**Kick-off memo: petrol string trimmer**

Our dealers ask for a petrol string trimmer for owners of large gardens and for small contractors, who work far from a socket and carry it by car. Plan for 60,000 a year.

Targets:
- Cutting width at least 380 mm, with ordinary 2.4 mm nylon line. Fresh line must come out with the engine running and no tools.
- At least 0.85 kW at the engine.
- At most 6.5 kg dry, with its shoulder strap. Fuel for at least 0.5 litre.
- Without tools it parts into two pieces, neither over 1.2 m long.
- With the line level at the ground, both hands are between 0.75 and 1.05 m up.
- The line stands still at idle. A snagged line must neither stall the engine nor break the drive.
- The throttle can't open unless the handle is properly held; the thumb can stop the engine without letting go.
- The front handle takes an upward pull of 120 N, the throttle control a squeeze of 100 N.
- Hands and clothes are kept off the hot exhaust.
- It works in dust, wet grass and spilt petrol, at 0 to 40 °C.
- It must pass EN ISO 11806-1.

Must fit:
- The powered end takes the attachments that dealers already stock: 25.4 mm straight tube, with a 5 mm male square drive that ends 15 mm inside the tube's mouth.
- M10 x 1 spark plugs.

We are an ordinary maker of garden machines. Between our halls and regular suppliers we have machining, sheet metal, welding, extrusion, casting, forging, powder metal, moulding of plastics and rubber, laminating, heat treatment, plating, painting, textiles and assembly, and the usual catalogues of standard parts.

# The design

## What the numbers ask for

The engine works at 8,000 rpm; I allow for 10,500 rpm unloaded. That is 175 turns a second, which covers and shafts must not answer. For small crankcase-scavenged two-strokes I assume a mean pressure of 2.4 bar.

- Power: bore 36 and stroke 30 mm give 30.5 cc; 2.4 bar x 30.5 cc x 133 strokes/s = 0.97 kW.
- Torque: 970 W / 838 rad/s = 1.16 N m.
- Snag: the drive must survive whatever the clutch lets through, estimated at up to 5 N m.
- Handle: 120 N up at the loop, with the tube held at head and engine.

## Engine behind, head in front, gears between

| Choice | Alternative | At the brief's limits | Result |
|---|---|---|---|
| 30.5 cc two-stroke | 25 cc two-stroke | 0.80 kW at the same pressure | Too weak |
| | Four-stroke | Adds valves, cam drive and a sump that must work at any tilt | More mass and parts in the hand |
| Straight shaft, bevel gears | Curved flexible shaft, no gears | The stocked attachments are straight; the line's end would run at 178 m/s, not 138 | Doesn't fit |
| Tube rises 35° from the cutting plane | 25° or 45° | Rear hand at 0.71 or 1.11 m | Both out of range |
| Four bushes per tube | Three | Shaft whirls near 8,700 rpm | In the working range |
| Bump-fed spool | Fixed lengths of line | Stop and reload for each worn line | Fails the feed target |

The 14 and 18 tooth gears turn the head at 6,220 rpm. The line knife meets the line 212 mm from the head's axis, so the cut is about 423 mm wide.

## A joint that finds its own square

Both tubes are 25.4 x 1.5 mm. A pressed steel sleeve joins them: two bolts keep it on the upper tube, while a knob clamps the lower one and a snap button sets its angle. A slot parts the two clamps, so slackening the knob leaves the upper one tight. The 7 mm shafts end in 5 mm squares with pointed tips, which turn the socket into line as the tube slides in.

At 5 N m a square sees 5,000 / (0.208 x 5³) = 192 MPa; tempered 42CrMo4, with a yield of 900 MPa, carries about 520 in shear. The bushes are at most 220 mm apart; on rigid supports that span whirls near 17,500 rpm. Their rubber carriers lower this, so it needs a test.

## Still at idle, slipping when snagged

Two sintered shoes swing on the flywheel inside a 54 mm drum, pulled in by one spring. I estimate that they leave their rests at 3,500 rpm, above a 3,000 rpm idle, and grip near 4,100. They trail their pivots, so they don't wedge themselves into the drum, and slip at an estimated 4 to 5 N m.

## Line by the tap

A tap lifts knob and spool 6 mm. Tabs on the spool leave the cup's lower stops, turn 30° to the upper ones, and turn 30° more on release. At a winding radius of 31 mm that pays out 32 mm of each line. The knob's thread is left-hand, so the ground's drag tightens it.

## Heat, fuel and dust

The flywheel's vanes blow through a volute and hood into the cylinder's fins. A 17.4 mm phenolic spacer keeps heat from the carburettor. A bent steel plate shades the front cover from the muffler, and a vented guard keeps hands off it. A tailpipe that ended level with the guard's face could be touched through the opening, so it stops short, behind a steel shield moulded into the guard. The gas leaves through the shield's 13 mm hole. A fingertip 14 mm across sinks 7 - √(7² - 6.5²) = 4.4 mm into that hole, and the screen's rim on the pipe's end lies 6.4 mm behind the shield's face. Eight small holes let cooling air through round the gas.

Sparks can light dry grass, so a cone of steel mesh sits in the tailpipe's end. With 0.5 mm holes and 0.25 mm wire, 44% of its 369 mm² is open: 164 mm², against 113 in the pipe. Its 11 mm mouth is narrower, at 95 mm². It comes out for cleaning once the guard is off; its rim is too wide to leave through the shield.

The tank hangs under the engine on four rubber-cushioned pegs. Inside it is about 6,600 mm² x 93 mm, or 0.57 litre once the corners are rounded.

## Hands

The rear grip encloses the tube. Its lockout stands in the trigger's way until the palm presses it, and the stop switch lies on top for the thumb. The trigger meets a stop in the grip, so a hard squeeze isn't left to the cable. In front, a loop of 19 x 1.5 mm tube sits on a plastic foot clamped to the main tube.

## Pieces and processes

At 60,000 a year, dies and moulds are right for nearly every shaped piece.

| Pieces | Material | Process | What it asks |
|---|---|---|---|
| Crankcase, cylinder, piston, flywheel | A380; piston needs a high-silicon alloy, but is still A380 in the model | Die cast, machined; bore plated | Draft, stock on seats |
| Gear housing | A356 | Gravity die cast on a sand core | Core supports, stock |
| Crank halves; rod | 16MnCr5; 42CrMo4 | Forged, hardened, ground | Draft, ground journals |
| Bevel gears | 16MnCr5 | Metal injection moulded, hardened | Teeth open along the axis |
| Clutch shoes, cup driver | Sintered steel | Pressed, sintered | No undercuts |
| Drum, muffler | DC01 | Deep drawn | Generous radii |
| Outlet shield | DC01 | Stamped, moulded into the muffler guard | Edge held all round |
| Coupler; knife | S355; C45 | Stamped, bent | Holes clear of bends |
| Main tubes; shafts | 6061-T6; 42CrMo4 | Sawn, drilled or milled | Stock sections |
| Covers, clutch housing, grips, cup, spool | PA6-GF30 | Injection moulded | Even walls, draft |
| Cutting guard, air box and its cover | PP | Injection moulded | Ribs, even walls |
| Tank | HDPE | Blow moulded | Round corners and peg ends |
| Bush carriers, tank cushions | NBR | Compression moulded | Slight oversize in their seats |

Bought: carburettor, ignition module, magnet, plug, spark screen, recoil starter, primer, bearings, seals, piston rings and pin, stop switch, strap, foam sleeve and fasteners.

## Order of assembly

1. Fit the piston to its rod, press the crank together through the rod, close the crankcase and add the cylinder.
2. Add flywheel, air guide, ignition module and clutch shoes.
3. Add heat plate, muffler with its spark screen, spacer, carburettor and air box, then tank, covers, starter and muffler guard.
4. Screw on the clutch housing with its drum; clamp in the upper tube with its shaft.
5. Close the grip round the tube; add loop and coupler.
6. Build gearbox, guard and head on the lower tube, and join the tubes.

## Check against the brief

| Target | Verdict |
|---|---|
| 60,000 a year | Processes chosen for it; not costed |
| Cut 380 mm, 2.4 mm line | Met, 423 mm |
| Feed while running | To be tested |
| 0.85 kW | To be tested with the spark screen in place; 0.97 expected, less what the screen takes |
| 6.5 kg dry | 5.9 kg expected, partly from estimated weights; to be weighed with the thickened tank |
| 0.5 litre | To be measured on the thickened tank: with 2 mm walls about 0.57 when filled with the neck turned up; standing level, only about 0.5. Each millimetre added all round, over some 50,000 mm², takes 0.05, which a larger tank must give back |
| Two pieces under 1.2 m, no tools | Met, 0.93 and 1.03 m |
| Hands 0.75 to 1.05 m up | Met: 0.85 on the loop's top, 0.88 to 0.97 on the grip |
| Still at idle, slips when snagged | To be tested; the gear teeth still have to be worked out at 5 N m |
| Throttle lock, thumb stop | Provided; to be tested in the hand |
| 120 N on the handle | Main tube, with the engine's middle 576 mm behind the loop: 120 N x 1.14 m x 0.576 / 1.716 = 45.9 N m, over 636 mm³ 72 MPa, against a yield of about 240: met for the tube; plastic foot, coupler and clutch housing to be tested |
| 100 N on the throttle | To be tested |
| Hot exhaust covered | To be tested: a 14 mm fingertip stops 2 mm short of the screen's rim, but the shield lies close to the gas and its own heat has to be measured, both for the hand and for the nylon that holds its edge, which melts at about 220 °C. A finger slimmer than 13 mm, pushed straight in, can still reach the pipe, so smaller holes must replace the 13 mm one |
| Dust, wet, petrol, 0 to 40 °C | To be tested |
| EN ISO 11806-1 | To be tested |
| Stocked attachments, M10 x 1 plug | Met on the brief's sizes: 25.4 mm tube in a 25.6 mm sleeve, 5 mm square in a 5.1 mm socket, M10 x 1 plug hole. The socket reaches 17.5 mm over the square, so the length of the stocked squares has to be checked |

The model doesn't have five changes needed before release yet: a tank without the thin places, smaller holes in the outlet shield, a stiffer front cover, more room at the muffler guard's corner and the piston's alloy.

Trade-offs I accept for now, except where something must change:
- There is no rubber isolator between engine and tube. Vibration may force one.
- The drum's bearings sit directly in nylon, and the clutch shoes are unlined. A long slip must show whether the warm seats stay tight; if not, they need a metal sleeve.
- The front cover's first resonance is estimated at 178 Hz, barely over 175. Near 10,500 rpm the muffler guard's corner may touch the cover. The cover must get ribs, and the corner more room.
- The blown tank may thin to about 0.55 mm in places; the first ones get cut open. A leak could start a fire, so the thin places must be made thicker before release; drop and pressure tests have to set the least wall. From that follow the thickness of the hose it is blown from, and any room the tank must gain.
- The air cover's three inlets interrupt the ledge that squeezes the filter's edge. A dust test must show whether that leaks.

design.py (build123d, millimetres) builds the pieces and their assembly, and ends with product, the parts list, where each made piece names the folder of its shop programs. Its other words: bodies: what moves as one, the first standing still; joins: how the copies of a body hold; joints: a tree, each at 0 in the pose drawn; stops: copies that meet at the end of a range; loops: pins that close a linkage; couples: gears, screws, belts and cables; springs: their two ends; cables: drawn only; order: each copy with the way it comes from, and how far; show: about six seconds of the product at work; comes_out: pulls right out; beside: lies by the product; yearly: how many are made in a year; spec: the ratings, loads, sizes and flows of such a product. Part 1 of 4:

FILE: design.py
"""Petrol string trimmer: 30 cc two-stroke engine, centrifugal clutch, split shaft, bevel gearbox, bump-feed head."""
from functools import cache
from math import acos, atan, atan2, copysign, cos, degrees, hypot, pi, radians, sin, sqrt, tan

from build123d import *


ADD, CUT, KEEP = Mode.ADD, Mode.SUBTRACT, Mode.INTERSECT
ON_X, ON_Y = Plane.YZ, Plane.ZX  # features along x are placed by (y, z), features along y by (z, x)
WALL = 2.5  # moulded walls


def both(*spots):
    """Each spot and its mirror image."""
    return [(side * x, y) for x, y in spots for side in (1, -1)]


def polar(r, angle, about=(0, 0)):
    return about[0] + r * cos(radians(angle)), about[1] + r * sin(radians(angle))


# Shaft line: y runs along the tube from the gears' apex to the engine
TUBE_D, TUBE_WALL = 25.4, 1.5  # the 25.4 attachment tube
TUBE_BORE = TUBE_D - 2 * TUBE_WALL
LOWER_TUBE, UPPER_TUBE = (44, 832.5), (833, 1575)
SHAFT_D, SHAFT_L, SQUARE, SQUARE_L, SQUARE_HOLE = 7, 793, 5, 18, 5.1  # drive shafts with the 5 mm attachment square
POINT_L, POINT_TIP, RUN_OUT = 5, 2, 5  # each square ends in a pyramid, which turns its socket into line
SHAFT_Y, SOCKET_D, SOCKET_L, FUNNEL = (24.5, 819.5), 10, 37.5, 9  # socket between the shafts
BUSH_Y, BUSH_L, BUSH_D = (110, 330, 540, 735, 900, 1110, 1320, 1515), 12, 11  # shaft bushes
COUPLER_Y, COUPLER_L, COUPLER_T, COUPLER_GAP, COUPLER_EAR = 785, 98, 1.5, 4, 31
COUPLER_BORE, CLAMP_BORE, TUBE_CHAMFER = TUBE_D + 0.2, TUBE_D + 0.1, 1  # the slit sleeve and the bored clamps, before they are drawn shut
COUPLER_BOLTS, COUPLER_KNOB, COUPLER_DROP, COUPLER_SLOT = (66, 88), 13, 23, 48
BUTTON_Y, BUTTON_D, BUTTON_ROOT, BUTTON_SWING = 798, 6, -32, 6
LOOP_Y, LOOP_HALF, LOOP_TOP, LOOP_FOOT, LOOP_R, LOOP_D, LOOP_WALL = 1140, 80, 98, -41, 38, 19, 1.5
FOAM_D, SOCKET_TOP, LOOP_SCREWS, LOOP_SEAT, LOOP_NUT, LOOP_PIN_Z = 30, -22, both((19, 0)), 10, -8, -32
GRIP_Y, ENGINE_Y = 1258, 1716
TILT, LIFT = 3.3, 196.6

# Grip, from its front end: spots are (y, z)
GRIP_HALF, GRIP_ROWS = 21, ((80, 18, 22, -25), (150, 18.5, 22, -26), (217, 18, 20, -23), (235, 28.5, 28.5, -28.5), (261.5, 29, 29, -29))
GRIP_SCREWS = ((1, (140, -18)), (1, (243, -20)), (-1, (22, -22)), (-1, (12, 21)), (-1, (243, 20)))  # side of the head, spot
GRIP_GAP, GRIP_PEG = 0.15, 170  # the screws draw each shell onto the tube, and a peg enters it
TRIGGER_AT, TRIGGER_SWING, LOCKOUT_AT, LOCKOUT_SWING, PIVOT_D = (40, -28.5), 20, (64, 19), 7, 6  # pivots and swings
ARMS, HORN_L, HORN_ANGLE, CABLE_STOP, THROTTLE_SWING = (13.2, 16.5), 36, 63, (70, -3), 75  # arm and horn pass beside the tube; the cable moves 12, of which 1.5 is slack
TRIGGER_SPRING, LOCKOUT_SPRING, SPRING_SEAT = (49.5, -26), (84, 23), 14.5  # where the springs meet the levers
TRIGGER_SEAT = ((-4.8, -1.8), (-3.3, -1.8), (-3.3, 0), (3.5, 0), (3.5, 1.7), (-4.8, 1.7))  # from the spring's upper end; a lip keeps it from sliding forward
TRIGGER_BLADE = ((3.5, 2.5), (30, 2.5), (57, -14.5), (80, -36.5), (77, -39.6), (53.7, -18.9), (28.4, -3), (3.5, -3))  # from its pivot
SWITCH_AT = (36, 35)

# Engine: origin at the crank's middle, y up the cylinder, z toward the clutch
BORE, THROW, ROD_L, CROWN, SKIRT = 36, 15, 54, 19, 14  # 30.5 cc
CRANK_PIN, PISTON_PIN, PIN_PRESS, BIG_EYE, SMALL_EYE, ROD_W = 10, 8, 0.03, 13.97, 11.97, 10
PIN_L, CLIP_GROOVE, CLIP_W = 30, 8.4, 0.9  # the piston pin floats between two circlips, DIN 472
PISTON_SIDE = [(BORE / 2 - gap, z) for gap, z in ((0.03, -SKIRT), (0.03, -6), (0.07, 8), (0.12, 10), (0.12, CROWN))]  # tapered skirt and relieved lands leave the hot end room to grow
WEIGHT_R, WEIGHT_FACE = 25.5, 3.4  # the webs balance the big end and nearly half of the piston
WEB, MAIN_BEARING, MAIN_FLOOR, MAIN_SEAT, MAIN_SEAL, JOURNAL = (5.4, 13.4), 16, 24.1, 27.98, 25, 12.01  # the crank has 0.2 of end float
RING_Y, RING_H, RING_ROOT, RING_GAPS, RING_PEG = (11, 14.5), 1.5, 32.6, (45, -45), 13.2  # pegs keep the rings' gaps off the ports
PEG_HOLE, PEG_LUG, PEG_LUG_SIDES, PEG_LUG_Z = 1.48, 11, (-2.5, 7), 9  # the pegs are pressed into blind holes; a lug beside the pin boss backs the lower one
DECK, PLATE, STOCK = 32, (35, 38), 0.4  # crankcase deck, fan wall, machining stock
BASE_GASKET, PORT_GASKET = 0.5, 0.8
CYLINDER_FOOT, FLANGE_TOP, BORE_TOP, PLUG_SEAT = DECK + BASE_GASKET, 38.5, 88.7, 109
FINS, PORT_FACE, INTAKE_Y, EXHAUST_Y, TRANSFER_TOP, PORT_SCREW = [45.5 + 7 * k for k in range(9)], 33, 49, 63, 63.5, 15.5
TRANSFER = ((23, -9), (23, 3), (12, 9.3), (12, -2.7))  # (z, x): both passages aim 30 degrees toward the intake wall, for loop scavenging
PULSE_DROP, PULSE_D = 9, 2.5  # crankcase pressure works the carburettor's fuel pump through this passage
BASE_SCREWS = both((26, 16), (26, -16))  # (z, x)
CASE_SCREWS, CASE_DOWELS = both((31, 13), (21, -26.5)), both((33, -6))
COVER_SCREWS, STARTER_SCREWS, POST_TOP = [(62, 8), (-57, 8), *both((58, -46))], both((50, 14), (36, -32)), 47
COIL_SCREWS, COIL_Z, COIL_GAP = both((22, 49)), 68, 0.3
COIL_RIB, COIL_RIB_TOP = ((29, 31), (32.5, 32.5), (24.5, 49.5), (21, 48)), 50  # a rib braces each of the module's posts
COIL_ROOT, COIL_ROOT_Z = (14, 30, 25, 43), 33.2  # (x0, x1, y0, y1): their arms are thicker where they leave the crankcase
GUARD_FOOT, GUARD_LUG, GUARD_SPOT = -57, 60, (-12, 40)  # the muffler guard's rim, its screws' seat and spot (y, z)
GUARD_EAR, EAR_SEAT, EAR_T, EAR_HOLE, GUARD_PEG, GUARD_PEG_D = (-55, 88), -64, 3.5, 4.8, (84, 60), 4.5  # its top is held by an ear (x, y) on the rear cover and a peg (y, z) in the front cover
FAN_R, FAN_Z, FAN_FACE, FAN_BORE, CRANK_TIP = 42, 39.5, 70, 8.4, 82  # flywheel
GUIDE_WALL, GUIDE_Z, GUIDE_HALF, GUIDE_ROOF, GUIDE_SCREWS = 1.6, 57.6, 36, 107.5, ((57, 28), (-47, -30))  # air guide round fan and fins
ROOF_RIB, ROOF_RIB_H = (-30.7, -28), 9  # keeps the hood's free edge from beating on the top fin
VOLUTE = [polar(46.2 + 2.1 * k, 142 + 57 * k) for k in range(5)]  # from the cut-off to the outlet
TAPER, KEY, KEY_Z, KEY_FLOOR, KEYWAY = (39, 55), 3, (42, 54), 3.2, 6.4  # the 1 : 5 taper drives, the key times the spark
ADVANCE, INSERT_Z, COUNTER_ARC = 28, (68, 76), 39  # the magnet passes the module before top dead centre; magnet and counterweight are cast in
SHOE_PIVOT, SHOE_Z, SHOE_T, SHOE_R, SHOE_FLAT, SHOE_SWING, EYE_T = (-17, 0), 80, 9.8, 26.2, 13, 2.7, 2.5  # trailing clutch shoes: they meet the drum at 4100 rpm
SHOULDER_D, SHOULDER_SEAT, SHOE_BOSS = 8, 74, 78.4  # each pivot's shoulder stands in a bored seat
DRUM_BORE, DRUM_T, DRUM_RIM, DRUM_FLOOR, HUB_SPIGOT = 54, 2, 79, 97, 14
HUB_BOSS, HUB_BEARING, HUB_SEAT, HUB_END, STARTER_SHOULDER = 102, 106, 23.9, 121, 40
MUFFLER_W, MUFFLER_DEEP, MUFFLER_T, MUFFLER_RIM, MUFFLER_PORT, TAIL_D, TAIL_L = 56, 21.5, 0.8, 68, 14.2, 14, 32
OUTLET_X, OUTLET_T, OUTLET_HALF, OUTLET_R, OUTLET_EDGE, OUTLET_HOLE = -116, 1, 16, 8, 2.5, 13  # the muffler guard's opening, and the steel shield that closes it round the gas
SHIELD_T, SHIELD_R, SHIELD_WING, SHIELD_SIDES = 0.5, 1, 26, (-28, 41, -37, 34)  # heat plate, from the exhaust port: below, above, front, rear
MUFFLER_X = -PORT_FACE - 2 * PORT_GASKET - SHIELD_T - MUFFLER_DEEP - MUFFLER_T / 2
SPACER_X, CARB_X, AIR_X, AIR_RIM, AIR_FACE = PORT_FACE + PORT_GASKET, 52, 80, 92, 122
AIR_BOX, AIR_POST, CHOKE_SWING = (12, 100, -56, 28), (70, -24), 30  # (y0, y1, z0, z1), (y, z)
FILTER_X, FILTER_T, AIR_LIP, AIR_LEDGE = 93, 10, 94.5, 101.5  # lip and ledge squeeze the filter's edge by 30 per cent
TANK_WALL, TANK_PEGS, PEG_D, PEG_R, NECK_AT, NECK_TILT, NECK_D, NECK_L, CAP_PITCH = 2, both((26, -69)), 18, 4, (78, -36), 12, 30, 36, 4
CUSHION_D, CUSHION_L, CUSHION_T, CUSHION_GAP = 23, 7, 4, 3.4  # rubber cushions carry the tank's pegs in sockets
THREAD_R, THREAD_CREST, THREAD_FLANK, THREAD_Z = 16.6, 1, 20, -13  # filler thread: two turns, 1.6 deep
CAP_SKIRT, CAP_BORE, CAP_ROOT, CAP_GROOVE, CAP_RELIEF, CAP_CROWN = -16, 15.3, 16.9, 1.2, (-2.6, 0.4), 1.6  # inside of the cap
GROMMET_AT, PRIMER_AT, ROPE_Z = (5, 66), (48, 48), 8  # (z, x) on the tank; primer and starter rope on the rear cover
FRONT_FACE, SEAM, REAR_FACE, COVER_MID = 118, -25, -72, 45
TANK_MID, TANK_HALF = (PLATE[0] + REAR_FACE + 3) / 2, (PLATE[0] - REAR_FACE - 3) / 2 - CUSHION_GAP
# cover sections: z, half width, top, bottom
FRONT_ROWS = ((SEAM, 76, 150, -66), (5, 75, 147.5, -65), (35, 72, 141, -64), (65, 65, 127, -62), (92, 53, 106, -59), (108, 44.5, 90, -56), (FRONT_FACE, 39, 78, -53))
REAR_ROWS = ((SEAM, 76, 150, -88), (-45, 74, 140, -87), (-60, 71, 128, -86), (REAR_FACE, 67, 115, -85))
DIMPLE_AT, DIMPLE_R = (63.5, 139.5, -43), 16
HOLLOW_HALF, HOLLOW_Y, HOLLOW_Z = 34, 47, -54  # finger room behind the starter's grip
REAR_RIBS, REAR_RIB_T, REAR_RIB_TOP = ((35, 53), (68, 90), STARTER_SCREWS[2]), 2.2, -49  # ribs from the upper bosses to hollow, hood and lower bosses brace the rear cover
CONE_SCREWS, CONE_NOSE, CONE_SOCKET, CONE_PIN, PIN_SEAT, PIN_ROOT, HANGER = both((24, 60), (29, -41)), 196, 141, 148, 34, 17, (-47, 140)
CLAMP_END, CLAMP_BOLT, CLAMP_EAR, CLAMP_SLOT = 208.5, (18.5, 203.3), 7, 1.5  # pinch clamp on the tube, inside the grip's collar
CONE_SEAT, CLIP_AT, CLIP_Z, REGISTER, EYE_D = FRONT_FACE + 4, (59, 42), 62, 59, 5.9

# Gearbox, guard and head: origin at the gears' apex, z up the output shaft
HEAD_ANGLE = 35
MODULE, PINION_TEETH, GEAR_TEETH, GEAR_FACE, PINION_FACE = 1.25, 14, 18, (12.5, 19), (13.5, 20.5)  # bevel gears, 1.29 : 1
PINION_CONE = degrees(atan(cos(radians(HEAD_ANGLE)) / (GEAR_TEETH / PINION_TEETH + sin(radians(HEAD_ANGLE)))))
PINION_BEARING, PINION_END, PINION_SEAT, PINION_BORE, TOP_BEARING, TOP_SEAT, LOW_BEARING = 25, 42, 10.01, 21.99, 21, 18.99, -16
PINION_THROAT = 20.2  # bored, so that the pinion's teeth pass
NECK_END, PINCH_BOLTS, PINCH_SEAT, LOCATOR_Y, LOCATOR_SEAT, PLUG_Z, PLUG_FACE = 82, both((19, 73)), 8.5, 52, 18.5, 6, -21
FLANGE, FLANGE_SCREWS, GEARBOX_MOUTH = (-18, -10), [(0, -33), *both((28, 8))], -20
GUARD_AT, GUARD_HALF, GUARD_SEAM, GUARD_TOP, GUARD_RIM, GUARD_HEM, COLLAR_HEM, LEDGE = (0, -20), 47.5, 120, -10, 237, -78, -32, -16.5
GUARD_SCREWS = [polar(130, 90 + a, GUARD_AT) for a in (-39, 0, 39)]
KNIFE_ANGLE, KNIFE_Z, KNIFE_T, KNIFE_SCREWS = 44.5, -45.5, 2, ((0, 14), (0, 29))
KNIFE_PLACE = Location((*polar(221, KNIFE_ANGLE, GUARD_AT), KNIFE_Z), (0, 0, KNIFE_ANGLE))
BLADE = ((-5.5, -5), (11, -5), (11, -35), (9.5, -35), (-5.5, -21))  # the slanted side cuts the line; under the sheath
CUP_SEAT, CUP_CEILING, CUP_RIM, CUP_R, LINE_Z, EYELET_D, EYELET_SEAT, EYELET_FACE = -48, -60.5, -82, 44, -75.5, 9, 42.8, 46
BUMP, SPOOL_TOP, SPOOL_FLOOR, SPOOL_HUB, SHAFT_END, ARBOR, HEAD_SPRING_FREE = 6, -67, -85, 15, -98, 10, 42  # travel and inside of the head
SPARE_SPOOL, SPARE_KNOB = (235, 454), (420, 442)


# Features
def turned(outline, on=Plane.XY, mode=ADD, arc=360):
    """An (r, z) outline revolved about the plane's normal."""
    with BuildSketch(Plane(on.origin, on.x_dir, -on.y_dir)) as sketch:
        Polygon(*outline, align=None)
    revolve(sketch.sketch, Axis(on.origin, on.z_dir), arc, mode=mode)


def boss(d, z0, z1, at=((0, 0),), draft=0, on=Plane.XY, mode=ADD):
    """Round bosses, d across at z0, that narrow toward z1."""
    h = abs(z1 - z0)
    with Locations(*[on.location * Location((x, y, z0), (180 * (z1 < z0), 0, 0)) for x, y in at]):
        low = (Align.CENTER, Align.CENTER, Align.MIN)
        if draft:
            Cone(d / 2, d / 2 - h * tan(radians(draft)), h, align=low, mode=mode)
        else:
            Cylinder(d / 2, h, align=low, mode=mode)


def hole(d, z0, z1, at=((0, 0),), draft=0, on=Plane.XY):
    boss(d, z0, z1, at, draft, on, CUT)


def tapped(d, core, z0, z1, at=((0, 0),), on=Plane.XY):
    """Blind threads from z0 to z1, drilled 2.5 further."""
    way = copysign(1, z1 - z0)
    for x, y in at:
        end = z1 + 2.5 * way
        turned([(0, z0), (d / 2, z0), (d / 2, z1), (core / 2, z1), (core / 2, end), (0, end + 0.3 * core * way)], Plane(on.from_local_coords((x, y, 0)), on.x_dir, on.z_dir), CUT)


def pad(outline, z0, z1, r=0, draft=0, on=Plane.XY, mode=ADD):
    """A polygon with round corners, drawn at z0, that narrows toward z1."""
    with BuildSketch(on.offset(z0)) as sketch:
        Polygon(*outline, align=None)
        if r:
            fillet(sketch.vertices(), r)
    raised(sketch.sketch, on.z_dir * (z1 - z0), draft, mode)


def raised(sketch, way, draft=0, mode=ADD):
    way, face = Vector(way), sketch.faces()[0]
    extrude(face if face.normal_at().dot(way) > 0 else -face, way.length, taper=draft, mode=mode)


def rect(x0, x1, y0, y1):
    (x0, x1), (y0, y1) = sorted((x0, x1)), sorted((y0, y1))
    return [(x0, y0), (x1, y0), (x1, y1), (x0, y1)]


def ring(bore, d, h):
    with BuildPart() as part:
        boss(d, 0, h)
        hole(bore, 0, h)
    return part.part


@cache
def hull(rows, wall=0, full=(2.9, 4), mid=COVER_MID):
    """A smooth body through (z, half width, top, bottom) sections; wall moves its skin inward."""
    wires = []
    for k, (z, *sizes) in enumerate(rows):
        a, b = rows[max(k - 1, 0)], rows[min(k + 1, len(rows) - 1)]
        half, top, bottom = (s - copysign(1, s) * wall * hypot(1, (q - p) / (b[0] - a[0])) for s, p, q in zip(sizes, a[1:], b[1:]))
        points = []
        for t in range(-90, 270, 15):
            c, s = cos(radians(t)), sin(radians(t))
            n = full[s < 0]
            reach = (abs(c) ** n + abs(s) ** n) ** (-1 / n)
            points.append((half * c * reach, mid + s * reach * (top - mid if s > 0 else mid - bottom), z))
        wires.append(Wire([Edge.make_spline(points, periodic=True, parameters=list(range(25)))]))
    return Solid.make_loft(wires)


# Engine
def case_relief(front):
    """Cored out round the bearing's boss and under the deck."""
    with BuildPart() as relief:
        boss(55, PLATE[1], 18, draft=2)
        pad(rect(-20.5, 20.5, 10, 26), PLATE[1], 18, 2, 2)
        hole(35, 18, PLATE[1], draft=2)
        for half, low, top in ((25, 16, 22.5), (12.5, 8, 28), (25, 24, PLATE[1])):
            pad(rect(-half, half, low, 40), 17, top, draft=2, mode=CUT)
        if front:  # cooling air comes in between tank and crankcase and reaches the fan's eye
            for angle, half in ((-30, 5.25), (-90, 13), (-150, 5.25)):
                pad(rect(22, 34, -half, half), PLATE[1], 18, 2, 2, Plane.XY.rotated((0, 0, angle)))
    return relief.part


@cache
def case_casting(front):
    """A crankcase half as cast, from its joint face outward; the rear half is turned round when fitted."""
    side, posts = (-1, COVER_SCREWS) if front else (1, STARTER_SCREWS)
    with BuildPart() as case:
        boss(63, PLATE[0], -STOCK, draft=1)
        pad(rect(-23.5, 23.5, 10, DECK + 1.2), PLATE[0], -STOCK, draft=1)
        boss(12, PLATE[0], -STOCK, CASE_SCREWS, 1)
        boss(10, PLATE[0], -STOCK, CASE_DOWELS, 1)
        if front:  # the fan's back wall, with arms for the ignition module and sockets for the tank
            pad([(-66, -56), (-38, -84), (38, -84), (66, -56), (68, 16), (62, 34), (39, 56), (14, 56), (14, 33.2), (-14, 33.2), (-14, 56), (-30, 56), (-30, 33.2), (-64, 16)], *PLATE, 4)
            boss(CUSHION_D + 5, PLATE[1], PLATE[0] + CUSHION_L, TANK_PEGS, 2)
            hole(CUSHION_D, PLATE[0] + CUSHION_L, PLATE[0], TANK_PEGS, 2)
            boss(8.5, PLATE[0], PLATE[0] - 5, GUIDE_SCREWS, 2)
            pad(rect(-66, -GUARD_LUG, -22, -2), *PLATE, mode=CUT)
            boss(10, PLATE[1], COIL_Z, COIL_SCREWS, 1.5)
            for way in (1, -1):
                pad([(way * x, y) for x, y in COIL_RIB[::way]], PLATE[0], COIL_RIB_TOP, 1, 1.5)
                pad([(way * x, y) for x, y in rect(*COIL_ROOT)[::way]], PLATE[0], COIL_ROOT_Z, 1, 5)
        else:
            pad([(-44, -40), (44, -40), (46, -22), (GUARD_LUG, -20), (GUARD_LUG, 22), (24, 33.2), (-24, 33.2), (-58, 22), (-58, 4), (-46, -4)], *PLATE, 2)
        boss(11, PLATE[1], POST_TOP, posts, 2)
        pad(rect(side * GUARD_LUG, side * (GUARD_LUG - 15), GUARD_SPOT[0] - 4.5, GUARD_SPOT[0] + 4.5), PLATE[0], 2 * GUARD_SPOT[1] - PLATE[0], draft=1)
        add(case_relief(front), mode=CUT)
        hole(54.6, -STOCK, 14.5, draft=2)
        with BuildSketch(ON_Y.offset(20.5).rotated((-2, 0, 0))):  # throat to the transfer passages
            Ellipse(24.5, 19.5)
        extrude(amount=17, dir=(0, 1, 0), mode=CUT)
        turned([(0, 14), (13.8, 14), (13.55, MAIN_BEARING + 8 - STOCK), (10.8, MAIN_BEARING + 8 - STOCK), (10.55, MAIN_SEAL + 7 - STOCK), (8, MAIN_SEAL + 7 - STOCK), (8, PLATE[0]), (13, PLATE[0]), (13.4, 39), (0, 39)], mode=CUT)
        hole(6.4, PLATE[1], 20, CASE_SCREWS, 1.5)
        hole(4, -STOCK, 20, CASE_SCREWS, 1.5)
        hole(4, POST_TOP, PLATE[0], posts, 2)
    return case.part

def machined_case(front):
    side, posts = (-1, COVER_SCREWS) if front else (1, STARTER_SCREWS)
    with BuildPart() as case:
        add(case_casting(front))
        split(bisect_by=Plane.XY)  # the joint takes liquid sealant
        pad(rect(-30, 30, DECK, 40), 0, 33, mode=CUT)
        hole(MAIN_SEAT, 0, MAIN_FLOOR)  # seat of a 6001 bearing, N7
        hole(22, 0, MAIN_SEAL + 7)  # seat of a 12 x 22 x 7 seal
        hole(5, DECK, 22.5, [s for s in BASE_SCREWS if s[0] > 0], on=ON_Y)
        tapped(5, 4.2, side * GUARD_LUG, side * (GUARD_LUG - 9), [GUARD_SPOT], ON_X)
        tapped(4, 4, 0, 5, CASE_DOWELS)
        hole(5, PLATE[0], POST_TOP, posts)
        hole(5 if front else 5.5, 0, 22, CASE_SCREWS)
        if front:
            tapped(4, 3.3, COIL_Z, COIL_Z - 10, COIL_SCREWS)
            hole(4, PLATE[1], PLATE[0] - 5, GUIDE_SCREWS)
    return case.part


def make_front_crankcase():
    return machined_case(True)


def make_rear_crankcase():
    return machined_case(False)


@cache
def cylinder_core():
    """What the bore's slide forms: the bore with stock and a cone that closes the rings, the combustion chamber, two transfer passages, the pulse groove."""
    with BuildPart() as core:
        turned([(0, DECK), (BORE / 2 + 1.2, DECK), (BORE / 2 - 0.35, DECK + 4), (BORE / 2 - 0.85, BORE_TOP), (14, BORE_TOP), (7, BORE_TOP + 10.5), (4.2, BORE_TOP + 10.5), (3.9, PLUG_SEAT - 3), (0, PLUG_SEAT - 3)], ON_Y)
        for side in (1, -1):
            pad([(side * z, x) for z, x in TRANSFER], DECK, TRANSFER_TOP, 2.5, 1, ON_Y)
        pad(rect(-1.7, 1.7, 15, 20.3), DECK, INTAKE_Y - PULSE_DROP + 1.5, 1, 1, ON_Y)
    return core.part

@cache
def cylinder_casting():
    with BuildPart() as casting:
        for y in FINS:
            pad(rect(y - 1.5, y + 1.5, -34, 34), 0, 31, draft=1.2, on=ON_X)
        pad(rect(DECK - 1, FLANGE_TOP + 0.9, -31.5, 31.5), 0, 23, draft=1, on=ON_X)
        pad(rect(DECK + 2, FINS[3] + 0.5, -27, 27), 0, 11, draft=3, on=ON_X)
        mirror(about=Plane.YZ)
        turned([(0, DECK), (22.5, DECK), (22.5, FINS[7]), (11.5, FINS[8]), (10, 104), (9.5, PLUG_SEAT + STOCK), (0, PLUG_SEAT + 1)], ON_Y)
        for side, y in ((1, INTAKE_Y), (-1, EXHAUST_Y)):  # port flanges, with cored leads for their threads
            pad(rect(y - 11, y + 11, -11.5, 11.5), 0, side * PORT_FACE, draft=0.6, on=ON_X)
            pad(rect(y - 5.1, y + 5.1, -21, 21), 0, side * PORT_FACE, draft=0.6, on=ON_X)
            hole(4, side * PORT_FACE, side * (PORT_FACE - 12), [(y, PORT_SCREW), (y, -PORT_SCREW)], 2, ON_X)
        boss(8, 0, PORT_FACE, [(INTAKE_Y - PULSE_DROP, 0)], 0.6, ON_X)
        split(bisect_by=ON_Y.offset(CYLINDER_FOOT - STOCK))
        add(cylinder_core(), mode=CUT)
        hole(10.6, PORT_FACE, 0, [(INTAKE_Y, 0)], 1, ON_X)
        pad(rect(EXHAUST_Y - 4.3, EXHAUST_Y + 4.3, -8.5, 8.5), -PORT_FACE, 0, 3.5, 1, ON_X, CUT)
    return casting.part


def make_cylinder():
    with BuildPart() as cylinder:
        add(cylinder_casting())
        split(bisect_by=ON_Y.offset(CYLINDER_FOOT))
        hole(BORE, DECK, BORE_TOP, on=ON_Y)
        hole(24, PLUG_SEAT, PLUG_SEAT + 2, on=ON_Y)
        hole(10, BORE_TOP, PLUG_SEAT, on=ON_Y)  # spark plug thread M10 x 1
        hole(9, FLANGE_TOP, PLUG_SEAT, BASE_SCREWS, on=ON_Y)
        hole(5.5, DECK, FLANGE_TOP, BASE_SCREWS, on=ON_Y)
        hole(PULSE_D, PORT_FACE, BORE / 2, [(INTAKE_Y - PULSE_DROP, 0)], on=ON_X)
        for side, y in ((1, INTAKE_Y), (-1, EXHAUST_Y)):
            tapped(5, 4.2, side * PORT_FACE, side * (PORT_FACE - 12), [(y, PORT_SCREW), (y, -PORT_SCREW)], ON_X)
    return cylinder.part


def make_base_gasket():
    with BuildPart() as gasket:
        with BuildSketch():
            RectangleRounded(65, 46, 3)
            SlotOverall(49, 39, mode=CUT)
            with Locations(*BASE_SCREWS):
                Circle(2.75, mode=CUT)
        extrude(amount=BASE_GASKET)
    return gasket.part


def make_intake_gasket():
    with BuildPart() as gasket:
        with BuildSketch():
            RectangleRounded(43, 26, 5)
            Circle(5.5, mode=CUT)
            with Locations((0, PULSE_DROP)):
                Circle(PULSE_D / 2, mode=CUT)
            with Locations(*both((PORT_SCREW, 0))):
                Circle(2.75, mode=CUT)
        extrude(amount=PORT_GASKET)
    return gasket.part


def piston_casting():
    """Axis along z, pin along y through the origin."""
    with BuildPart() as room:
        turned([(0, -SKIRT), (15.5, -SKIRT), (15, 4), (13.2, 8), (13, CROWN - 5), (0, CROWN - 5)])
        for side in (1, -1):  # pin bosses
            pad(rect(-6.5, 6.5, side * 8.8, side * 19), CROWN, -6.5, 2, 0.6, mode=CUT)
        pad(rect(PEG_LUG, BORE / 2, *PEG_LUG_SIDES), CROWN - 5, PEG_LUG_Z, 1, 3, Plane.XY.rotated((0, 0, RING_GAPS[0])), CUT)
    with BuildPart() as piston:
        boss(BORE + 1.5, -SKIRT, CROWN + 0.5, draft=0.7)
        add(room.part, mode=CUT)
        turned([(10, CROWN), (14, CROWN), (13.8, CROWN + 6), (10.3, CROWN + 6)])  # the chuck grips this ring
    return piston.part


PEG_PLANES = [Plane((0, 0, z + RING_H / 2 + 0.02), (0, 0, 1), (*polar(1, angle), 0)) for z, angle in zip(RING_Y, RING_GAPS)]


def make_piston():
    with BuildPart() as piston:
        add(piston_casting())
        turned([(0, -SKIRT), *PISTON_SIDE, (0, CROWN)], mode=KEEP)
        for z in RING_Y:
            turned(rect(RING_ROOT / 2, BORE, z, z + RING_H + 0.05), mode=CUT)
        hole(PISTON_PIN + 0.02, -BORE, BORE, on=ON_Y)
        for side in (1, -1):
            hole(CLIP_GROOVE, side * PIN_L / 2, side * (PIN_L / 2 + CLIP_W), on=ON_Y)
        for plane in PEG_PLANES:
            hole(PEG_HOLE, BORE / 2, RING_PEG, on=plane)
    return piston.part


def rod_forging():
    with BuildPart() as rod:
        boss(BIG_EYE + 7.5, 0, ROD_W / 2 + STOCK, draft=5)
        boss(SMALL_EYE + 6.5, 0, ROD_W / 2 + STOCK, [(0, ROD_L)], 5)
        pad([(-5.5, 0), (5.5, 0), (4, ROD_L), (-4, ROD_L)], 0, 2.5, draft=7)
        mirror(about=Plane.XY)
    return rod.part


def make_connecting_rod():
    with BuildPart() as rod:
        add(rod_forging())
        pad(rect(-20, 20, -20, 80), -ROD_W / 2, ROD_W / 2, mode=KEEP)
        hole(BIG_EYE, -ROD_W, ROD_W)  # seat of an HK1010 needle bearing
        hole(SMALL_EYE, -ROD_W, ROD_W, [(0, ROD_L)])  # and of an HK0810
    return rod.part


def crank_forging(front):
    """Counterweight, pin boss and shaft, with 1 of stock or more where they are cut."""
    root, tip = WEB[1] + 1, crank_outline(front)[0][1] + 1.5
    with BuildPart() as web:
        with BuildSketch(Plane.XY.offset(WEIGHT_FACE - 1)) as outline:
            with BuildLine():
                ThreePointArc((-WEIGHT_R, 0), (0, -WEIGHT_R), (WEIGHT_R, 0))
                Polyline((WEIGHT_R, 0), (12, 5), (9.7, THROW))
                ThreePointArc((9.7, THROW), (0, THROW + 9.7), (-9.7, THROW))
                Polyline((-9.7, THROW), (-12, 5), (-WEIGHT_R, 0))
            make_face()
            fillet(outline.vertices().filter_by_position(Axis.Y, -1, 6), 3)
        raised(outline.sketch, (0, 0, WEB[1] - WEIGHT_FACE + 2), 5)
        turned([(0, root), (11, root), (9.3, root + 2.5), (9.3 - (tip - root) / 18, tip), (0, tip)])
    return web.part


def taper_r(z):
    return JOURNAL / 2 - (z - TAPER[0]) / 10


def crank_outline(front):
    """(r, z) from the tip to the web; the tip is threaded M8 with a relief, and a cone leads the journal into its seal."""
    tip, root = (CRANK_TIP, FAN_FACE - 1) if front else (STARTER_SHOULDER + 12, STARTER_SHOULDER)
    seat = [(4, TAPER[1]), (taper_r(TAPER[1]), TAPER[1]), (JOURNAL / 2, TAPER[0])] if front else [(JOURNAL / 2 - 0.6, root), (JOURNAL / 2, root - 2)]
    return [(3.2, tip), (4, tip - 0.8), (4, root), *seat, (JOURNAL / 2, MAIN_BEARING), (8, MAIN_BEARING), (8, WEB[1])]


def crank_half(front):
    outline = crank_outline(front)
    with BuildPart() as crank:
        add(crank_forging(front))
        pad(rect(-30, 30, -30, 30), WEIGHT_FACE, WEB[1], mode=KEEP)
        pad(rect(-30, 30, 0, 30), WEIGHT_FACE, WEB[0], mode=CUT)  # room for the big end
        turned([(0, outline[0][1]), *outline, (0, WEB[1])])
        turned(rect(3.1, 5, outline[2][1], outline[2][1] + 2), mode=CUT)
        hole(CRANK_PIN - PIN_PRESS, *WEB, [(0, THROW)])
        if front:
            with BuildSketch(ON_Y.offset(KEY_FLOOR)):  # keyway, DIN 6885
                with Locations((sum(KEY_Z) / 2, 0)):
                    SlotOverall(KEY_Z[1] - KEY_Z[0], KEY)
            extrude(amount=KEY, mode=CUT)
    return crank.part


def make_front_crank():
    return crank_half(True)


def make_rear_crank():
    return crank_half(False)


@cache
def flywheel_inserts():
    return [make_magnet(), make_counterweight()]


def make_counterweight():
    """It cancels the magnet, so that the flywheel is in balance by itself."""
    with BuildPart() as weight:
        turned(rect(32, 39.5, *INSERT_Z), Plane.XY.rotated((0, 0, ADVANCE - 90 - COUNTER_ARC / 2)), arc=COUNTER_ARC)
    return weight.part


TAPER_END = TAPER[0] + 5 * (JOURNAL - FAN_BORE)


@cache
def flywheel_casting():
    web = FAN_FACE - 4
    with BuildPart() as wheel:
        turned([(taper_r(FAN_Z) - 0.5, FAN_Z), (10.6, FAN_Z), (11.2, web), (FAN_R, web), (FAN_R - 0.2, 78), (38, 78), (37.4, FAN_FACE), (3.95, FAN_FACE), (3.7, TAPER_END)])
        for angle in range(0, 360, 30):
            pad(rect(22, FAN_R - 1, -1.5, 1.5), web, FAN_Z, 1.2, 1.1, Plane.XY.rotated((0, 0, angle)))
        for angle in (0, 180):
            half = Plane.XY.rotated((0, 0, angle))
            boss(14.5, FAN_FACE, SHOE_BOSS, [SHOE_PIVOT], 2, half)
            boss(13, web, web - 3, [SHOE_PIVOT], 2, half)
            boss(5.4, FAN_FACE, SHOE_Z + 6, [(9, SHOE_FLAT - 2.5)], 1.2, half)  # the shoe's rest
            hole(9, FAN_FACE, web, [polar(16.8, 85), polar(16.8, 128)], 3, half)  # air from the front vents passes the clutch and enters here
        hole(SHOULDER_D - 0.8, SHOE_BOSS, SHOULDER_SEAT + STOCK, both(SHOE_PIVOT), 3)
        hole(4.4, SHOE_BOSS, web, both(SHOE_PIVOT), 2)
        add(flywheel_inserts(), mode=CUT)
    return wheel.part


def make_flywheel():
    with BuildPart() as wheel:
        add(flywheel_casting())
        turned([(0, FAN_Z), (taper_r(FAN_Z), FAN_Z), (FAN_BORE / 2, TAPER_END), (FAN_BORE / 2, FAN_FACE), (0, FAN_FACE)], mode=CUT)
        pad(rect(-KEY / 2, KEY / 2, 0, KEYWAY), FAN_Z, FAN_FACE, mode=CUT)
        hole(SHOULDER_D, SHOULDER_SEAT, SHOE_BOSS, both(SHOE_PIVOT))
        hole(6, FAN_Z, SHOULDER_SEAT, both(SHOE_PIVOT))
    return wheel.part


def guide_form(wall=0):
    """The air guide's outside, drawn down to the hood's end, or with wall its inside."""
    with BuildPart() as form:
        with BuildSketch(Plane.XY.offset(SEAM)) as outline:
            with BuildLine():
                ThreePointArc(*VOLUTE[:3])
                ThreePointArc(*VOLUTE[2:])
                Polyline(VOLUTE[-1], (52.5, 24), (GUIDE_HALF, 54), (GUIDE_HALF, GUIDE_ROOF), (VOLUTE[0][0], GUIDE_ROOF), VOLUTE[0])
            make_face()
            offset(amount=-wall, kind=Kind.INTERSECTION)
            fillet(outline.vertices().group_by(Axis.Y)[-1], 4 - wall)
        raised(outline.sketch, (0, 0, GUIDE_Z - SEAM - wall), 0.6)
        boss(2 * (FAN_R + 1 + GUIDE_WALL - wall), GUIDE_Z - wall, COIL_Z - 0.5, draft=0.6)  # collar round the flywheel
    return form.part


@cache
def air_guide_skin():
    with BuildPart() as skin:
        add(guide_form())
        pad(rect(*ROOF_RIB, GUIDE_ROOF - 2 * GUIDE_WALL, GUIDE_ROOF + ROOF_RIB_H), SEAM, GUIDE_Z, draft=0.52)
        for x, y in GUIDE_SCREWS:  # lugs
            pad(rect(47, hypot(x, y) + 5, -5, 5), SEAM, PLATE[1] + WALL, 3, 0.6, Plane.XY.rotated((0, 0, degrees(atan2(y, x)))))
    return skin.part


def make_air_guide():
    """A volute on the fan's back wall, and a hood that leads all its air through the cylinder's fins."""
    with BuildPart() as guide:
        add(air_guide_skin())
        add(guide_form(GUIDE_WALL), mode=CUT)
        pad([(-70, SEAM), (65, SEAM), (63, 24), (57, 24), (56.5, PLATE[1]), (-70, PLATE[1])], -70, 70, on=ON_X, mode=CUT)  # fan wall and intake spacer
        pad([(SEAM, -40), (PLATE[1], -40), (PLATE[1], -32), (SEAM, -31)], 50, 110, on=ON_Y, mode=CUT)  # the heat plate closes this side
        pad([(SEAM - 20, -12), (11, -11), (11, 11), (SEAM - 20, 12)], 100, 110, 10, on=ON_Y, mode=CUT)  # spark plug
        pad([(GUARD_SPOT[0] + side * half, z) for side, half, z in ((-1, 5.2, PLATE[1]), (1, 5.2, PLATE[1]), (1, 4.8, 45.5), (-1, 4.8, 45.5))], -40, -50, on=ON_X, mode=CUT)  # the muffler guard's lug
        hole(9.5, GUIDE_Z - GUIDE_WALL, GUIDE_Z, COIL_SCREWS)
        hole(4.5, PLATE[1], PLATE[1] + WALL, GUIDE_SCREWS)
    return guide.part


def make_clutch_shoe():
    heel, toe = polar(SHOE_R, 198), (sqrt(SHOE_R ** 2 - SHOE_FLAT ** 2), SHOE_FLAT)
    with BuildPart() as shoe:
        with BuildSketch() as outline:
            with BuildLine():
                ThreePointArc(heel, (0, SHOE_R), toe)
                Polyline(toe, (-8, SHOE_FLAT), (-10, -7), heel)
            make_face()
            fillet(outline.vertices(), 1.5)
            with Locations(SHOE_PIVOT):
                Circle(SHOULDER_D / 2 + 0.04, mode=CUT)
            with Locations((0, SHOE_FLAT)):
                RectangleRounded(10, 4.4, 1, mode=CUT)
        extrude(amount=SHOE_T)
        pad(rect(-2.6, 2.6, SHOE_FLAT - 2.7, SHOE_FLAT + 5), SHOE_T - EYE_T, SHOE_T, 2)  # the spring hooks into this eye
        hole(2.1, 0, SHOE_T, [(0, SHOE_FLAT)])
    return shoe.part


def drum_form(grow=0):
    """The drum's inside, or with grow its outside."""
    with BuildPart() as form:
        boss(DRUM_BORE + 2 * grow, DRUM_RIM, DRUM_FLOOR + grow)
        fillet(form.edges().sort_by(Axis.Z)[-1], 4.5 + grow)
    return form.part


def make_clutch_drum():
    with BuildPart() as drum:
        add(drum_form(DRUM_T))
        add(drum_form(), mode=CUT)
        hole(HUB_SPIGOT, DRUM_FLOOR, DRUM_FLOOR + DRUM_T)
    return drum.part


HUB_OUTLINE = [(5.5, HUB_END), (JOURNAL / 2, HUB_END - 0.5), (JOURNAL / 2, HUB_BEARING), (7.75, HUB_BEARING), (7.75, 101), (11, 101), (11, DRUM_FLOOR + DRUM_T)]
HUB_GROOVE = HUB_BEARING + 12


def make_drum_hub():
    with BuildPart() as hub:
        turned([(0, HUB_END), *HUB_OUTLINE, (HUB_SPIGOT / 2 - 0.05, DRUM_FLOOR + DRUM_T), (HUB_SPIGOT / 2 - 0.05, DRUM_FLOOR), (0, DRUM_FLOOR)])
        turned(rect(5.75, 7, HUB_GROOVE, HUB_GROOVE + 1.1), mode=CUT)  # DIN 471 groove
        hole(8, DRUM_FLOOR, HUB_BEARING)
        pad(rect(*[SQUARE_HOLE / 2 * s for s in (-1, 1, -1, 1)]), DRUM_FLOOR, HUB_END, mode=CUT)
    return hub.part


def muffler_form(inset=0, reach=MUFFLER_RIM):
    """The shell's outside on a slab, or with inset its inside."""
    half = MUFFLER_W / 2 - inset
    with BuildPart() as form:
        pad(rect(-reach, reach, -reach, reach), -10, MUFFLER_T - inset)
        pad(rect(-half, half, -half, half), -1, MUFFLER_DEEP - inset, 14 - inset)
        fillet(form.faces().sort_by(Axis.Z)[-1].edges(), 4.8 - inset)
        fillet(form.faces().filter_by(Plane.XY).sort_by(Axis.Z)[1].inner_wires()[0].edges(), 3.2 + inset)
    return form.part


def make_muffler_shell():
    half = MUFFLER_RIM / 2
    with BuildPart() as shell:
        add(muffler_form())
        add(muffler_form(MUFFLER_T), mode=CUT)
        pad(rect(-half, half, -half, half), 0, MUFFLER_DEEP, 20, mode=KEEP)
        hole(MUFFLER_PORT, 10, MUFFLER_DEEP)
        hole(5.5, 10, MUFFLER_DEEP, both((PORT_SCREW, 0)))
    return shell.part


BAFFLE_HOLES = both((9, 19), (9, -19))


def make_muffler_baffle():
    half = MUFFLER_RIM / 2
    with BuildPart() as baffle:
        pad(rect(-half, half, -half, half), 0, MUFFLER_T, 20)
        hole(8.2, 0, MUFFLER_T, both((PORT_SCREW, 0)))
        hole(6, 0, MUFFLER_T, BAFFLE_HOLES)
    return baffle.part


SLEEVE_L = 2 * MUFFLER_DEEP - MUFFLER_T


def make_muffler_sleeve():
    return ring(6, 8, SLEEVE_L)


EXHAUST_PORT, SHIELD_BEND = rect(-5.5, 5.5, -8.5, 8.5), SHIELD_R + SHIELD_T


def make_heat_plate():
    """It closes the air guide's hot side, and its two wings shade the cover from the muffler."""
    below, above, front, rear = SHIELD_SIDES
    with BuildPart() as plate:
        pad(rect(below, above - SHIELD_BEND, front + SHIELD_BEND, rear), 0, SHIELD_T)
        for wing, ends in ((Plane((above - SHIELD_BEND, 0, SHIELD_BEND), (0, 0, -1), (0, -1, 0)), (-rear, -front - 4)), (Plane((0, front + SHIELD_BEND, SHIELD_BEND), (0, 0, -1), (-1, 0, 0)), (4 - above, -below))):
            turned(rect(SHIELD_R, SHIELD_BEND, *ends), wing, arc=90)
            pad(rect(SHIELD_BEND - SHIELD_WING, 0, SHIELD_R, SHIELD_BEND), *ends, on=wing)
        pad(rect(above - 4, above, front, front + 4), 0, SHIELD_T, mode=CUT)  # corner relief
        pad(EXHAUST_PORT, 0, SHIELD_T, 4, mode=CUT)
        hole(5.5, 0, SHIELD_T, [(0, PORT_SCREW), (0, -PORT_SCREW)])
    return plate.part


def make_tailpipe():  # leads the hot gas to the outlet shield's hole, and ends out of a fingertip's reach
    return ring(TAIL_D - 2, TAIL_D, TAIL_L)


def make_spark_screen():
    """A cone of mesh, drawn without its holes; z = 0 is the tailpipe's end, and the rim is wider than the outlet shield's hole."""
    r = TAIL_D / 2 - 1
    with BuildPart() as screen:
        turned([(0, -18), (1.5, -18), (r, -3), (r, 0), (r + 1.2, 0), (r + 1.2, 0.5), (r - 0.5, 0.5), (r - 0.5, -3), (1.1, -17.5), (0, -17.5)])
    return screen.part


def outlet_outline(grow=0, y=0):
    half = OUTLET_HALF + grow
    return rect(y - half, y + half, -half, half)


def make_outlet_shield():
    """Moulded into the muffler guard, which holds its edge."""
    with BuildPart() as shield:
        pad(outlet_outline(OUTLET_EDGE), 0, OUTLET_T, OUTLET_R + OUTLET_EDGE)
        hole(OUTLET_HOLE, 0, OUTLET_T)
        hole(5, 0, OUTLET_T, [polar(12, angle) for angle in range(0, 360, 45)])  # cooling air
    return shield.part


def make_intake_spacer():  # keeps the cylinder's heat from the carburettor
    h = CARB_X - SPACER_X - PORT_GASKET
    with BuildPart() as spacer:
        boss(21, 0, h, draft=1)
        pad(rect(-21.5, 21.5, -5.5, 5.5), 0, h, 5, 1)
        boss(8, 0, h, [(0, PULSE_DROP)], 1)
        hole(11, 0, h, draft=1)
        hole(PULSE_D + 0.3, 0, h, [(0, PULSE_DROP)], 0.6)
        hole(5.9, 0, h, both((PORT_SCREW, 0)), 0.6)
    return spacer.part


def air_outline(inset=0):
    y0, y1, z0, z1 = AIR_BOX
    return rect(y0 + inset, y1 - inset, z0 + inset, z1 - inset)


CHOKE_OPEN, CHOKE_HANDLE = degrees(atan2(-AIR_POST[1], INTAKE_Y - AIR_POST[0])) - CHOKE_SWING, -90 - CHOKE_SWING / 2


def air_box_skin():
    with BuildPart() as skin:
        pad(air_outline(), AIR_RIM, AIR_X, 16, 2)
    return skin.part


def choke_sweep(half, reach):
    """What a bar, half wide to each side, sweeps as it swings with the choke's handle."""
    (y, z), root, spread = AIR_POST, half / cos(radians(CHOKE_SWING / 2)), reach * tan(radians(CHOKE_SWING / 2))
    return [(y - root, z), (y - root - spread, z - reach), (y + root + spread, z - reach), (y + root, z)]

def make_air_box():
    """Spots are (y, z) of the engine; its z is the engine's x."""
    floor = AIR_X + WALL
    with BuildPart() as box:
        add(air_box_skin())
        pad(air_outline(2.6), AIR_RIM, AIR_LIP, 13.4, 1)
        pad(air_outline(3.9), AIR_LIP, floor, 12.1, 0.6, mode=CUT)
        pad(choke_sweep(5.2, 29), floor, AIR_LIP, draft=0.6)  # these walls stop the handle and keep its slot from the clean side
        pad(choke_sweep(3, 34), floor, AIR_LIP, draft=-0.6, mode=CUT)
        hole(13.9, floor, AIR_LIP, [AIR_POST], -0.52)
        boss(8.4, floor, AIR_LEDGE, [AIR_POST], 0.6)
        hole(3.5, AIR_LEDGE, floor + 2, [AIR_POST], 0.6)
        boss(4, floor, FILTER_X, [(26, -42), (26, -14), (26, 14), (48, -42), (86, 14), (88, -34)], 1)  # the filter lies on these
        hole(11, AIR_X, floor, [(INTAKE_Y, 0)])
        hole(7.1, AIR_X, floor, [(INTAKE_Y, PORT_SCREW), (INTAKE_Y, -PORT_SCREW)])
    return box.part


def make_choke_lever():
    reach, handle = hypot(INTAKE_Y - AIR_POST[0], AIR_POST[1]), Plane.XY.rotated((0, 0, CHOKE_HANDLE))
    with BuildPart() as lever:
        with BuildSketch():
            with Locations(polar(reach, CHOKE_OPEN)):
                Circle(8)
                Circle(1.5, mode=CUT)
            SlotCenterPoint(polar(reach / 2 - 3, CHOKE_OPEN), (0, 0), 5)
        extrude(amount=WALL)
        pad(rect(0, 60, -3, 3), 0, 4.5, 1, 1, handle)
        boss(13.5, 0, AIR_LEDGE - AIR_X - WALL - 2, draft=0.52)  # an O-ring, squeezed 20 per cent, brakes this hub
        pad(rect(46, 64, -2.4, 2.4), 0, 11, 2, 4, handle)
        hole(8.6, 0, 20, draft=-0.52)
    return lever.part


def make_air_filter():
    with BuildPart() as foam:
        pad(air_outline(2.4), 0, FILTER_T, 13.6)
        hole(13, 0, FILTER_T, [AIR_POST])
    return foam.part


def air_dome(wall=0):
    y0, y1, z0, z1 = AIR_BOX
    with BuildPart() as dome:
        for x, top, low, front, rear, r in ((AIR_RIM - wall, 0, 0, 0, 0, 16), (AIR_FACE - 15 - wall / 2, 1.5, 1, 1.5, 1, 15), (AIR_FACE - wall, 12, 5, 15, 4, 8)):
            with BuildSketch(Plane.XY.offset(x)) as section:
                Polygon(*rect(y0 + low + wall, y1 - top - wall, z0 + rear + wall, z1 - front - wall), align=None)
                fillet(section.vertices(), r - wall)
        loft(ruled=True)
    return dome.part


@cache
def air_cover_skin():
    with BuildPart() as skin:
        add(air_dome())
        pad(rect(80, AIR_BOX[1] + 1.2, -42, 6), AIR_RIM, AIR_FACE - 17, 3, 3)  # raised panels on the top and the front
        pad(rect(26, 66, 0, AIR_BOX[3] + 1.2), AIR_RIM, AIR_FACE - 17, 3, 3)
        hole(10, AIR_FACE, AIR_LEDGE + WALL, [AIR_POST], 1)
    return skin.part

def make_air_cover():
    with BuildPart() as room:
        pad(air_outline(), AIR_RIM - 3, AIR_LEDGE)
        pad(air_outline(4.6), AIR_LEDGE, AIR_FACE, 11.4, 0.6)
        add(air_dome(2.2), mode=KEEP)
        hole(14.4, AIR_FACE, AIR_LEDGE, [AIR_POST], 1)
        boss(4.5, AIR_LEDGE - 1, AIR_LEDGE + 4, [AIR_POST])
        for z in (-31, -14, 3):  # air inlets underneath
            pad(rect(AIR_BOX[0] - 2, AIR_BOX[0] + 8, z - 6, z + 6), AIR_RIM - 1, AIR_FACE - 14, 1, 1)
    with BuildPart() as cover:
        add(air_cover_skin())
        add(room.part, mode=CUT)
    return cover.part


NECK = Plane((*NECK_AT, 0), (0, 0, 1), (*polar(1, NECK_TILT), 0))


def filler_thread(r, crest, turns):
    """Turns of the filler's trapezoidal thread, crest wide at radius r."""
    foot = NECK_D / 2 - 0.5
    base = crest + 2 * (r - foot) * tan(radians(THREAD_FLANK))
    section = Face(Wire.make_polygon([(foot, 0, -base / 2), (r, 0, -crest / 2), (r, 0, crest / 2), (foot, 0, base / 2)]))
    turn = Solid.sweep(section, Wire([Edge.make_helix(CAP_PITCH, CAP_PITCH, r)]), is_frenet=True)
    return [Pos(0, 0, THREAD_Z + k * CAP_PITCH) * turn for k in turns]


@cache
def tank_form(wall=0):
    """The tank's outside about its middle plane, or with wall its inside."""
    with BuildPart() as form:
        with BuildSketch() as outline:
            Polygon((-60, -95.4), (42, -95.4), (81, -56), (81, -6), (51, -6), (48, -46), (-60, -46), align=None)
            fillet(outline.vertices(), 13)
            offset(amount=-wall)
        raised(outline.sketch, (0, 0, TANK_HALF - wall), 1)
        fillet(form.faces().sort_by(Axis.Z)[-1].edges(), 10 - wall)
        boss(PEG_D - 2 * wall, TANK_HALF - wall, TANK_HALF + CUSHION_GAP + CUSHION_L - wall, TANK_PEGS, 3)
        fillet(form.edges().group_by(Axis.Z)[-1], PEG_R - wall)
        if wall:
            boss(PEG_D - wall, TANK_HALF - wall, TANK_HALF - wall / 2, TANK_PEGS, 45)
        mirror(about=Plane.XY)
        boss(NECK_D - 2 * wall, -8, NECK_L, on=NECK)
        if wall:
            fillet(form.edges(Select.NEW), wall)
        if not wall:
            for turn in filler_thread(THREAD_R, THREAD_CREST, (0, 1)):
                add(NECK.location * Pos(0, 0, NECK_L) * turn)
    return form.part


def make_fuel_tank():
    with BuildPart() as tank:
        add(tank_form())
        add(tank_form(TANK_WALL), mode=CUT)
        hole(12, -14, 0, [GROMMET_AT], on=ON_Y)
    return tank.part


def make_tank_cushion():
    with BuildPart() as cushion:
        bore, r = PEG_D / 2 - 0.3, CUSHION_D / 2 + 0.1
        turned([(bore, -CUSHION_T), (r + 2.4, -CUSHION_T), (r + 2.4, 0), (r, 0), (r, CUSHION_L - 1), (r - 0.6, CUSHION_L), (bore - 0.5, CUSHION_L)])
    return cushion.part


def cap_moulding():
    """Its z = 0 is the neck's end; the seal lies between that and the crown."""
    with BuildPart() as cap:
        turned([(CAP_BORE + 0.16, CAP_SKIRT), (19.8, CAP_SKIRT), (19.6, 2), (17.5, 4.3), (0, 4.3), (0, CAP_CROWN), (CAP_BORE, CAP_CROWN)])
        for angle in range(0, 360, 45):  # finger ribs
            pad(rect(19, 21.5, -2, 2), CAP_SKIRT, 1.5, 1, 1.5, Plane.XY.rotated((0, 0, angle)))
        hole(6, 0, 5)
    return cap.part


CAP_SHIFT = 0.2  # the groove's lower flank bears on the neck's thread


def make_fuel_cap():
    with BuildPart() as cap:
        add(cap_moulding())
        for turn in filler_thread(CAP_ROOT, CAP_GROOVE, range(-2, 3)):
            add(Pos(0, 0, CAP_SHIFT) * turn, mode=CUT)
        hole(2 * CAP_ROOT + 0.2, *CAP_RELIEF)  # the thread runs out here
    return cap.part


def make_cap_seal():
    return ring(16, NECK_D + 1.5, 2)


# Covers
def side_openings(front):
    """Room for muffler, carburettor and tank."""
    if front:
        pad([(-100, SEAM - 30), (86, SEAM - 30), (82, 26), (-100, 26)], 20, 90, 22, 1, ON_X, CUT)
        pad([(-100, SEAM - 30), (102, SEAM - 30), (99, POST_TOP), (-100, POST_TOP)], -20, -90, 12, 1, ON_X, CUT)
        hole(19, -20, -90, [GUARD_SPOT], on=ON_X)
        pad([(-100, SEAM - 1), (-2, SEAM - 1), (-4, 43), (-100, 43)], -90, 90, on=ON_X, mode=CUT)
    else:
        pad(rect(-100, 0, REAR_FACE + 3, 0), -90, 90, on=ON_X, mode=CUT)
        for side in (1, -1):
            pad([(0, 0), (0, REAR_FACE + 3), (2, REAR_FACE + 3), (6, -62), (83, -62), (86, 0)], side * 40, side * 90, on=ON_X, mode=CUT)
        pad([(0, -46), (99, -46), (102, 0), (0, 0)], -20, -90, 8, 1, ON_X, CUT)


@cache
def front_cover_skin():
    with BuildPart() as relief:
        pad([(-22, 96), (22, 96), (29, 143), (-29, 143)], 0, FRONT_FACE, 11, 0.6)  # label panel
        pad([(-14, 103), (14, 103), (19, 136), (-19, 136)], FRONT_FACE, 0, 6, 0.6, mode=CUT)
        pad([(-30, SEAM - 30), (110, SEAM - 30), (106, 44), (-26, 44)], 90, 40, 24, 1, ON_X)  # brow round the carburettor's opening
        add(hull(FRONT_ROWS, -1.5), mode=KEEP)
    with BuildPart() as skin:
        add(hull(FRONT_ROWS))
        add(relief.part)
        boss(18, SEAM, POST_TOP + 4, COVER_SCREWS[2:], 1)
        boss(12.5, FRONT_FACE - 25, FRONT_FACE, CONE_SCREWS[2:], 1)
        hole(14, FRONT_FACE, POST_TOP + 4, COVER_SCREWS, 1.5)
        pad(rect(CLIP_AT[0] - 10, 90, 5, 72), FRONT_FACE, CLIP_Z, 7, 1.5, mode=CUT)  # scoop for the cable clip
    return skin.part
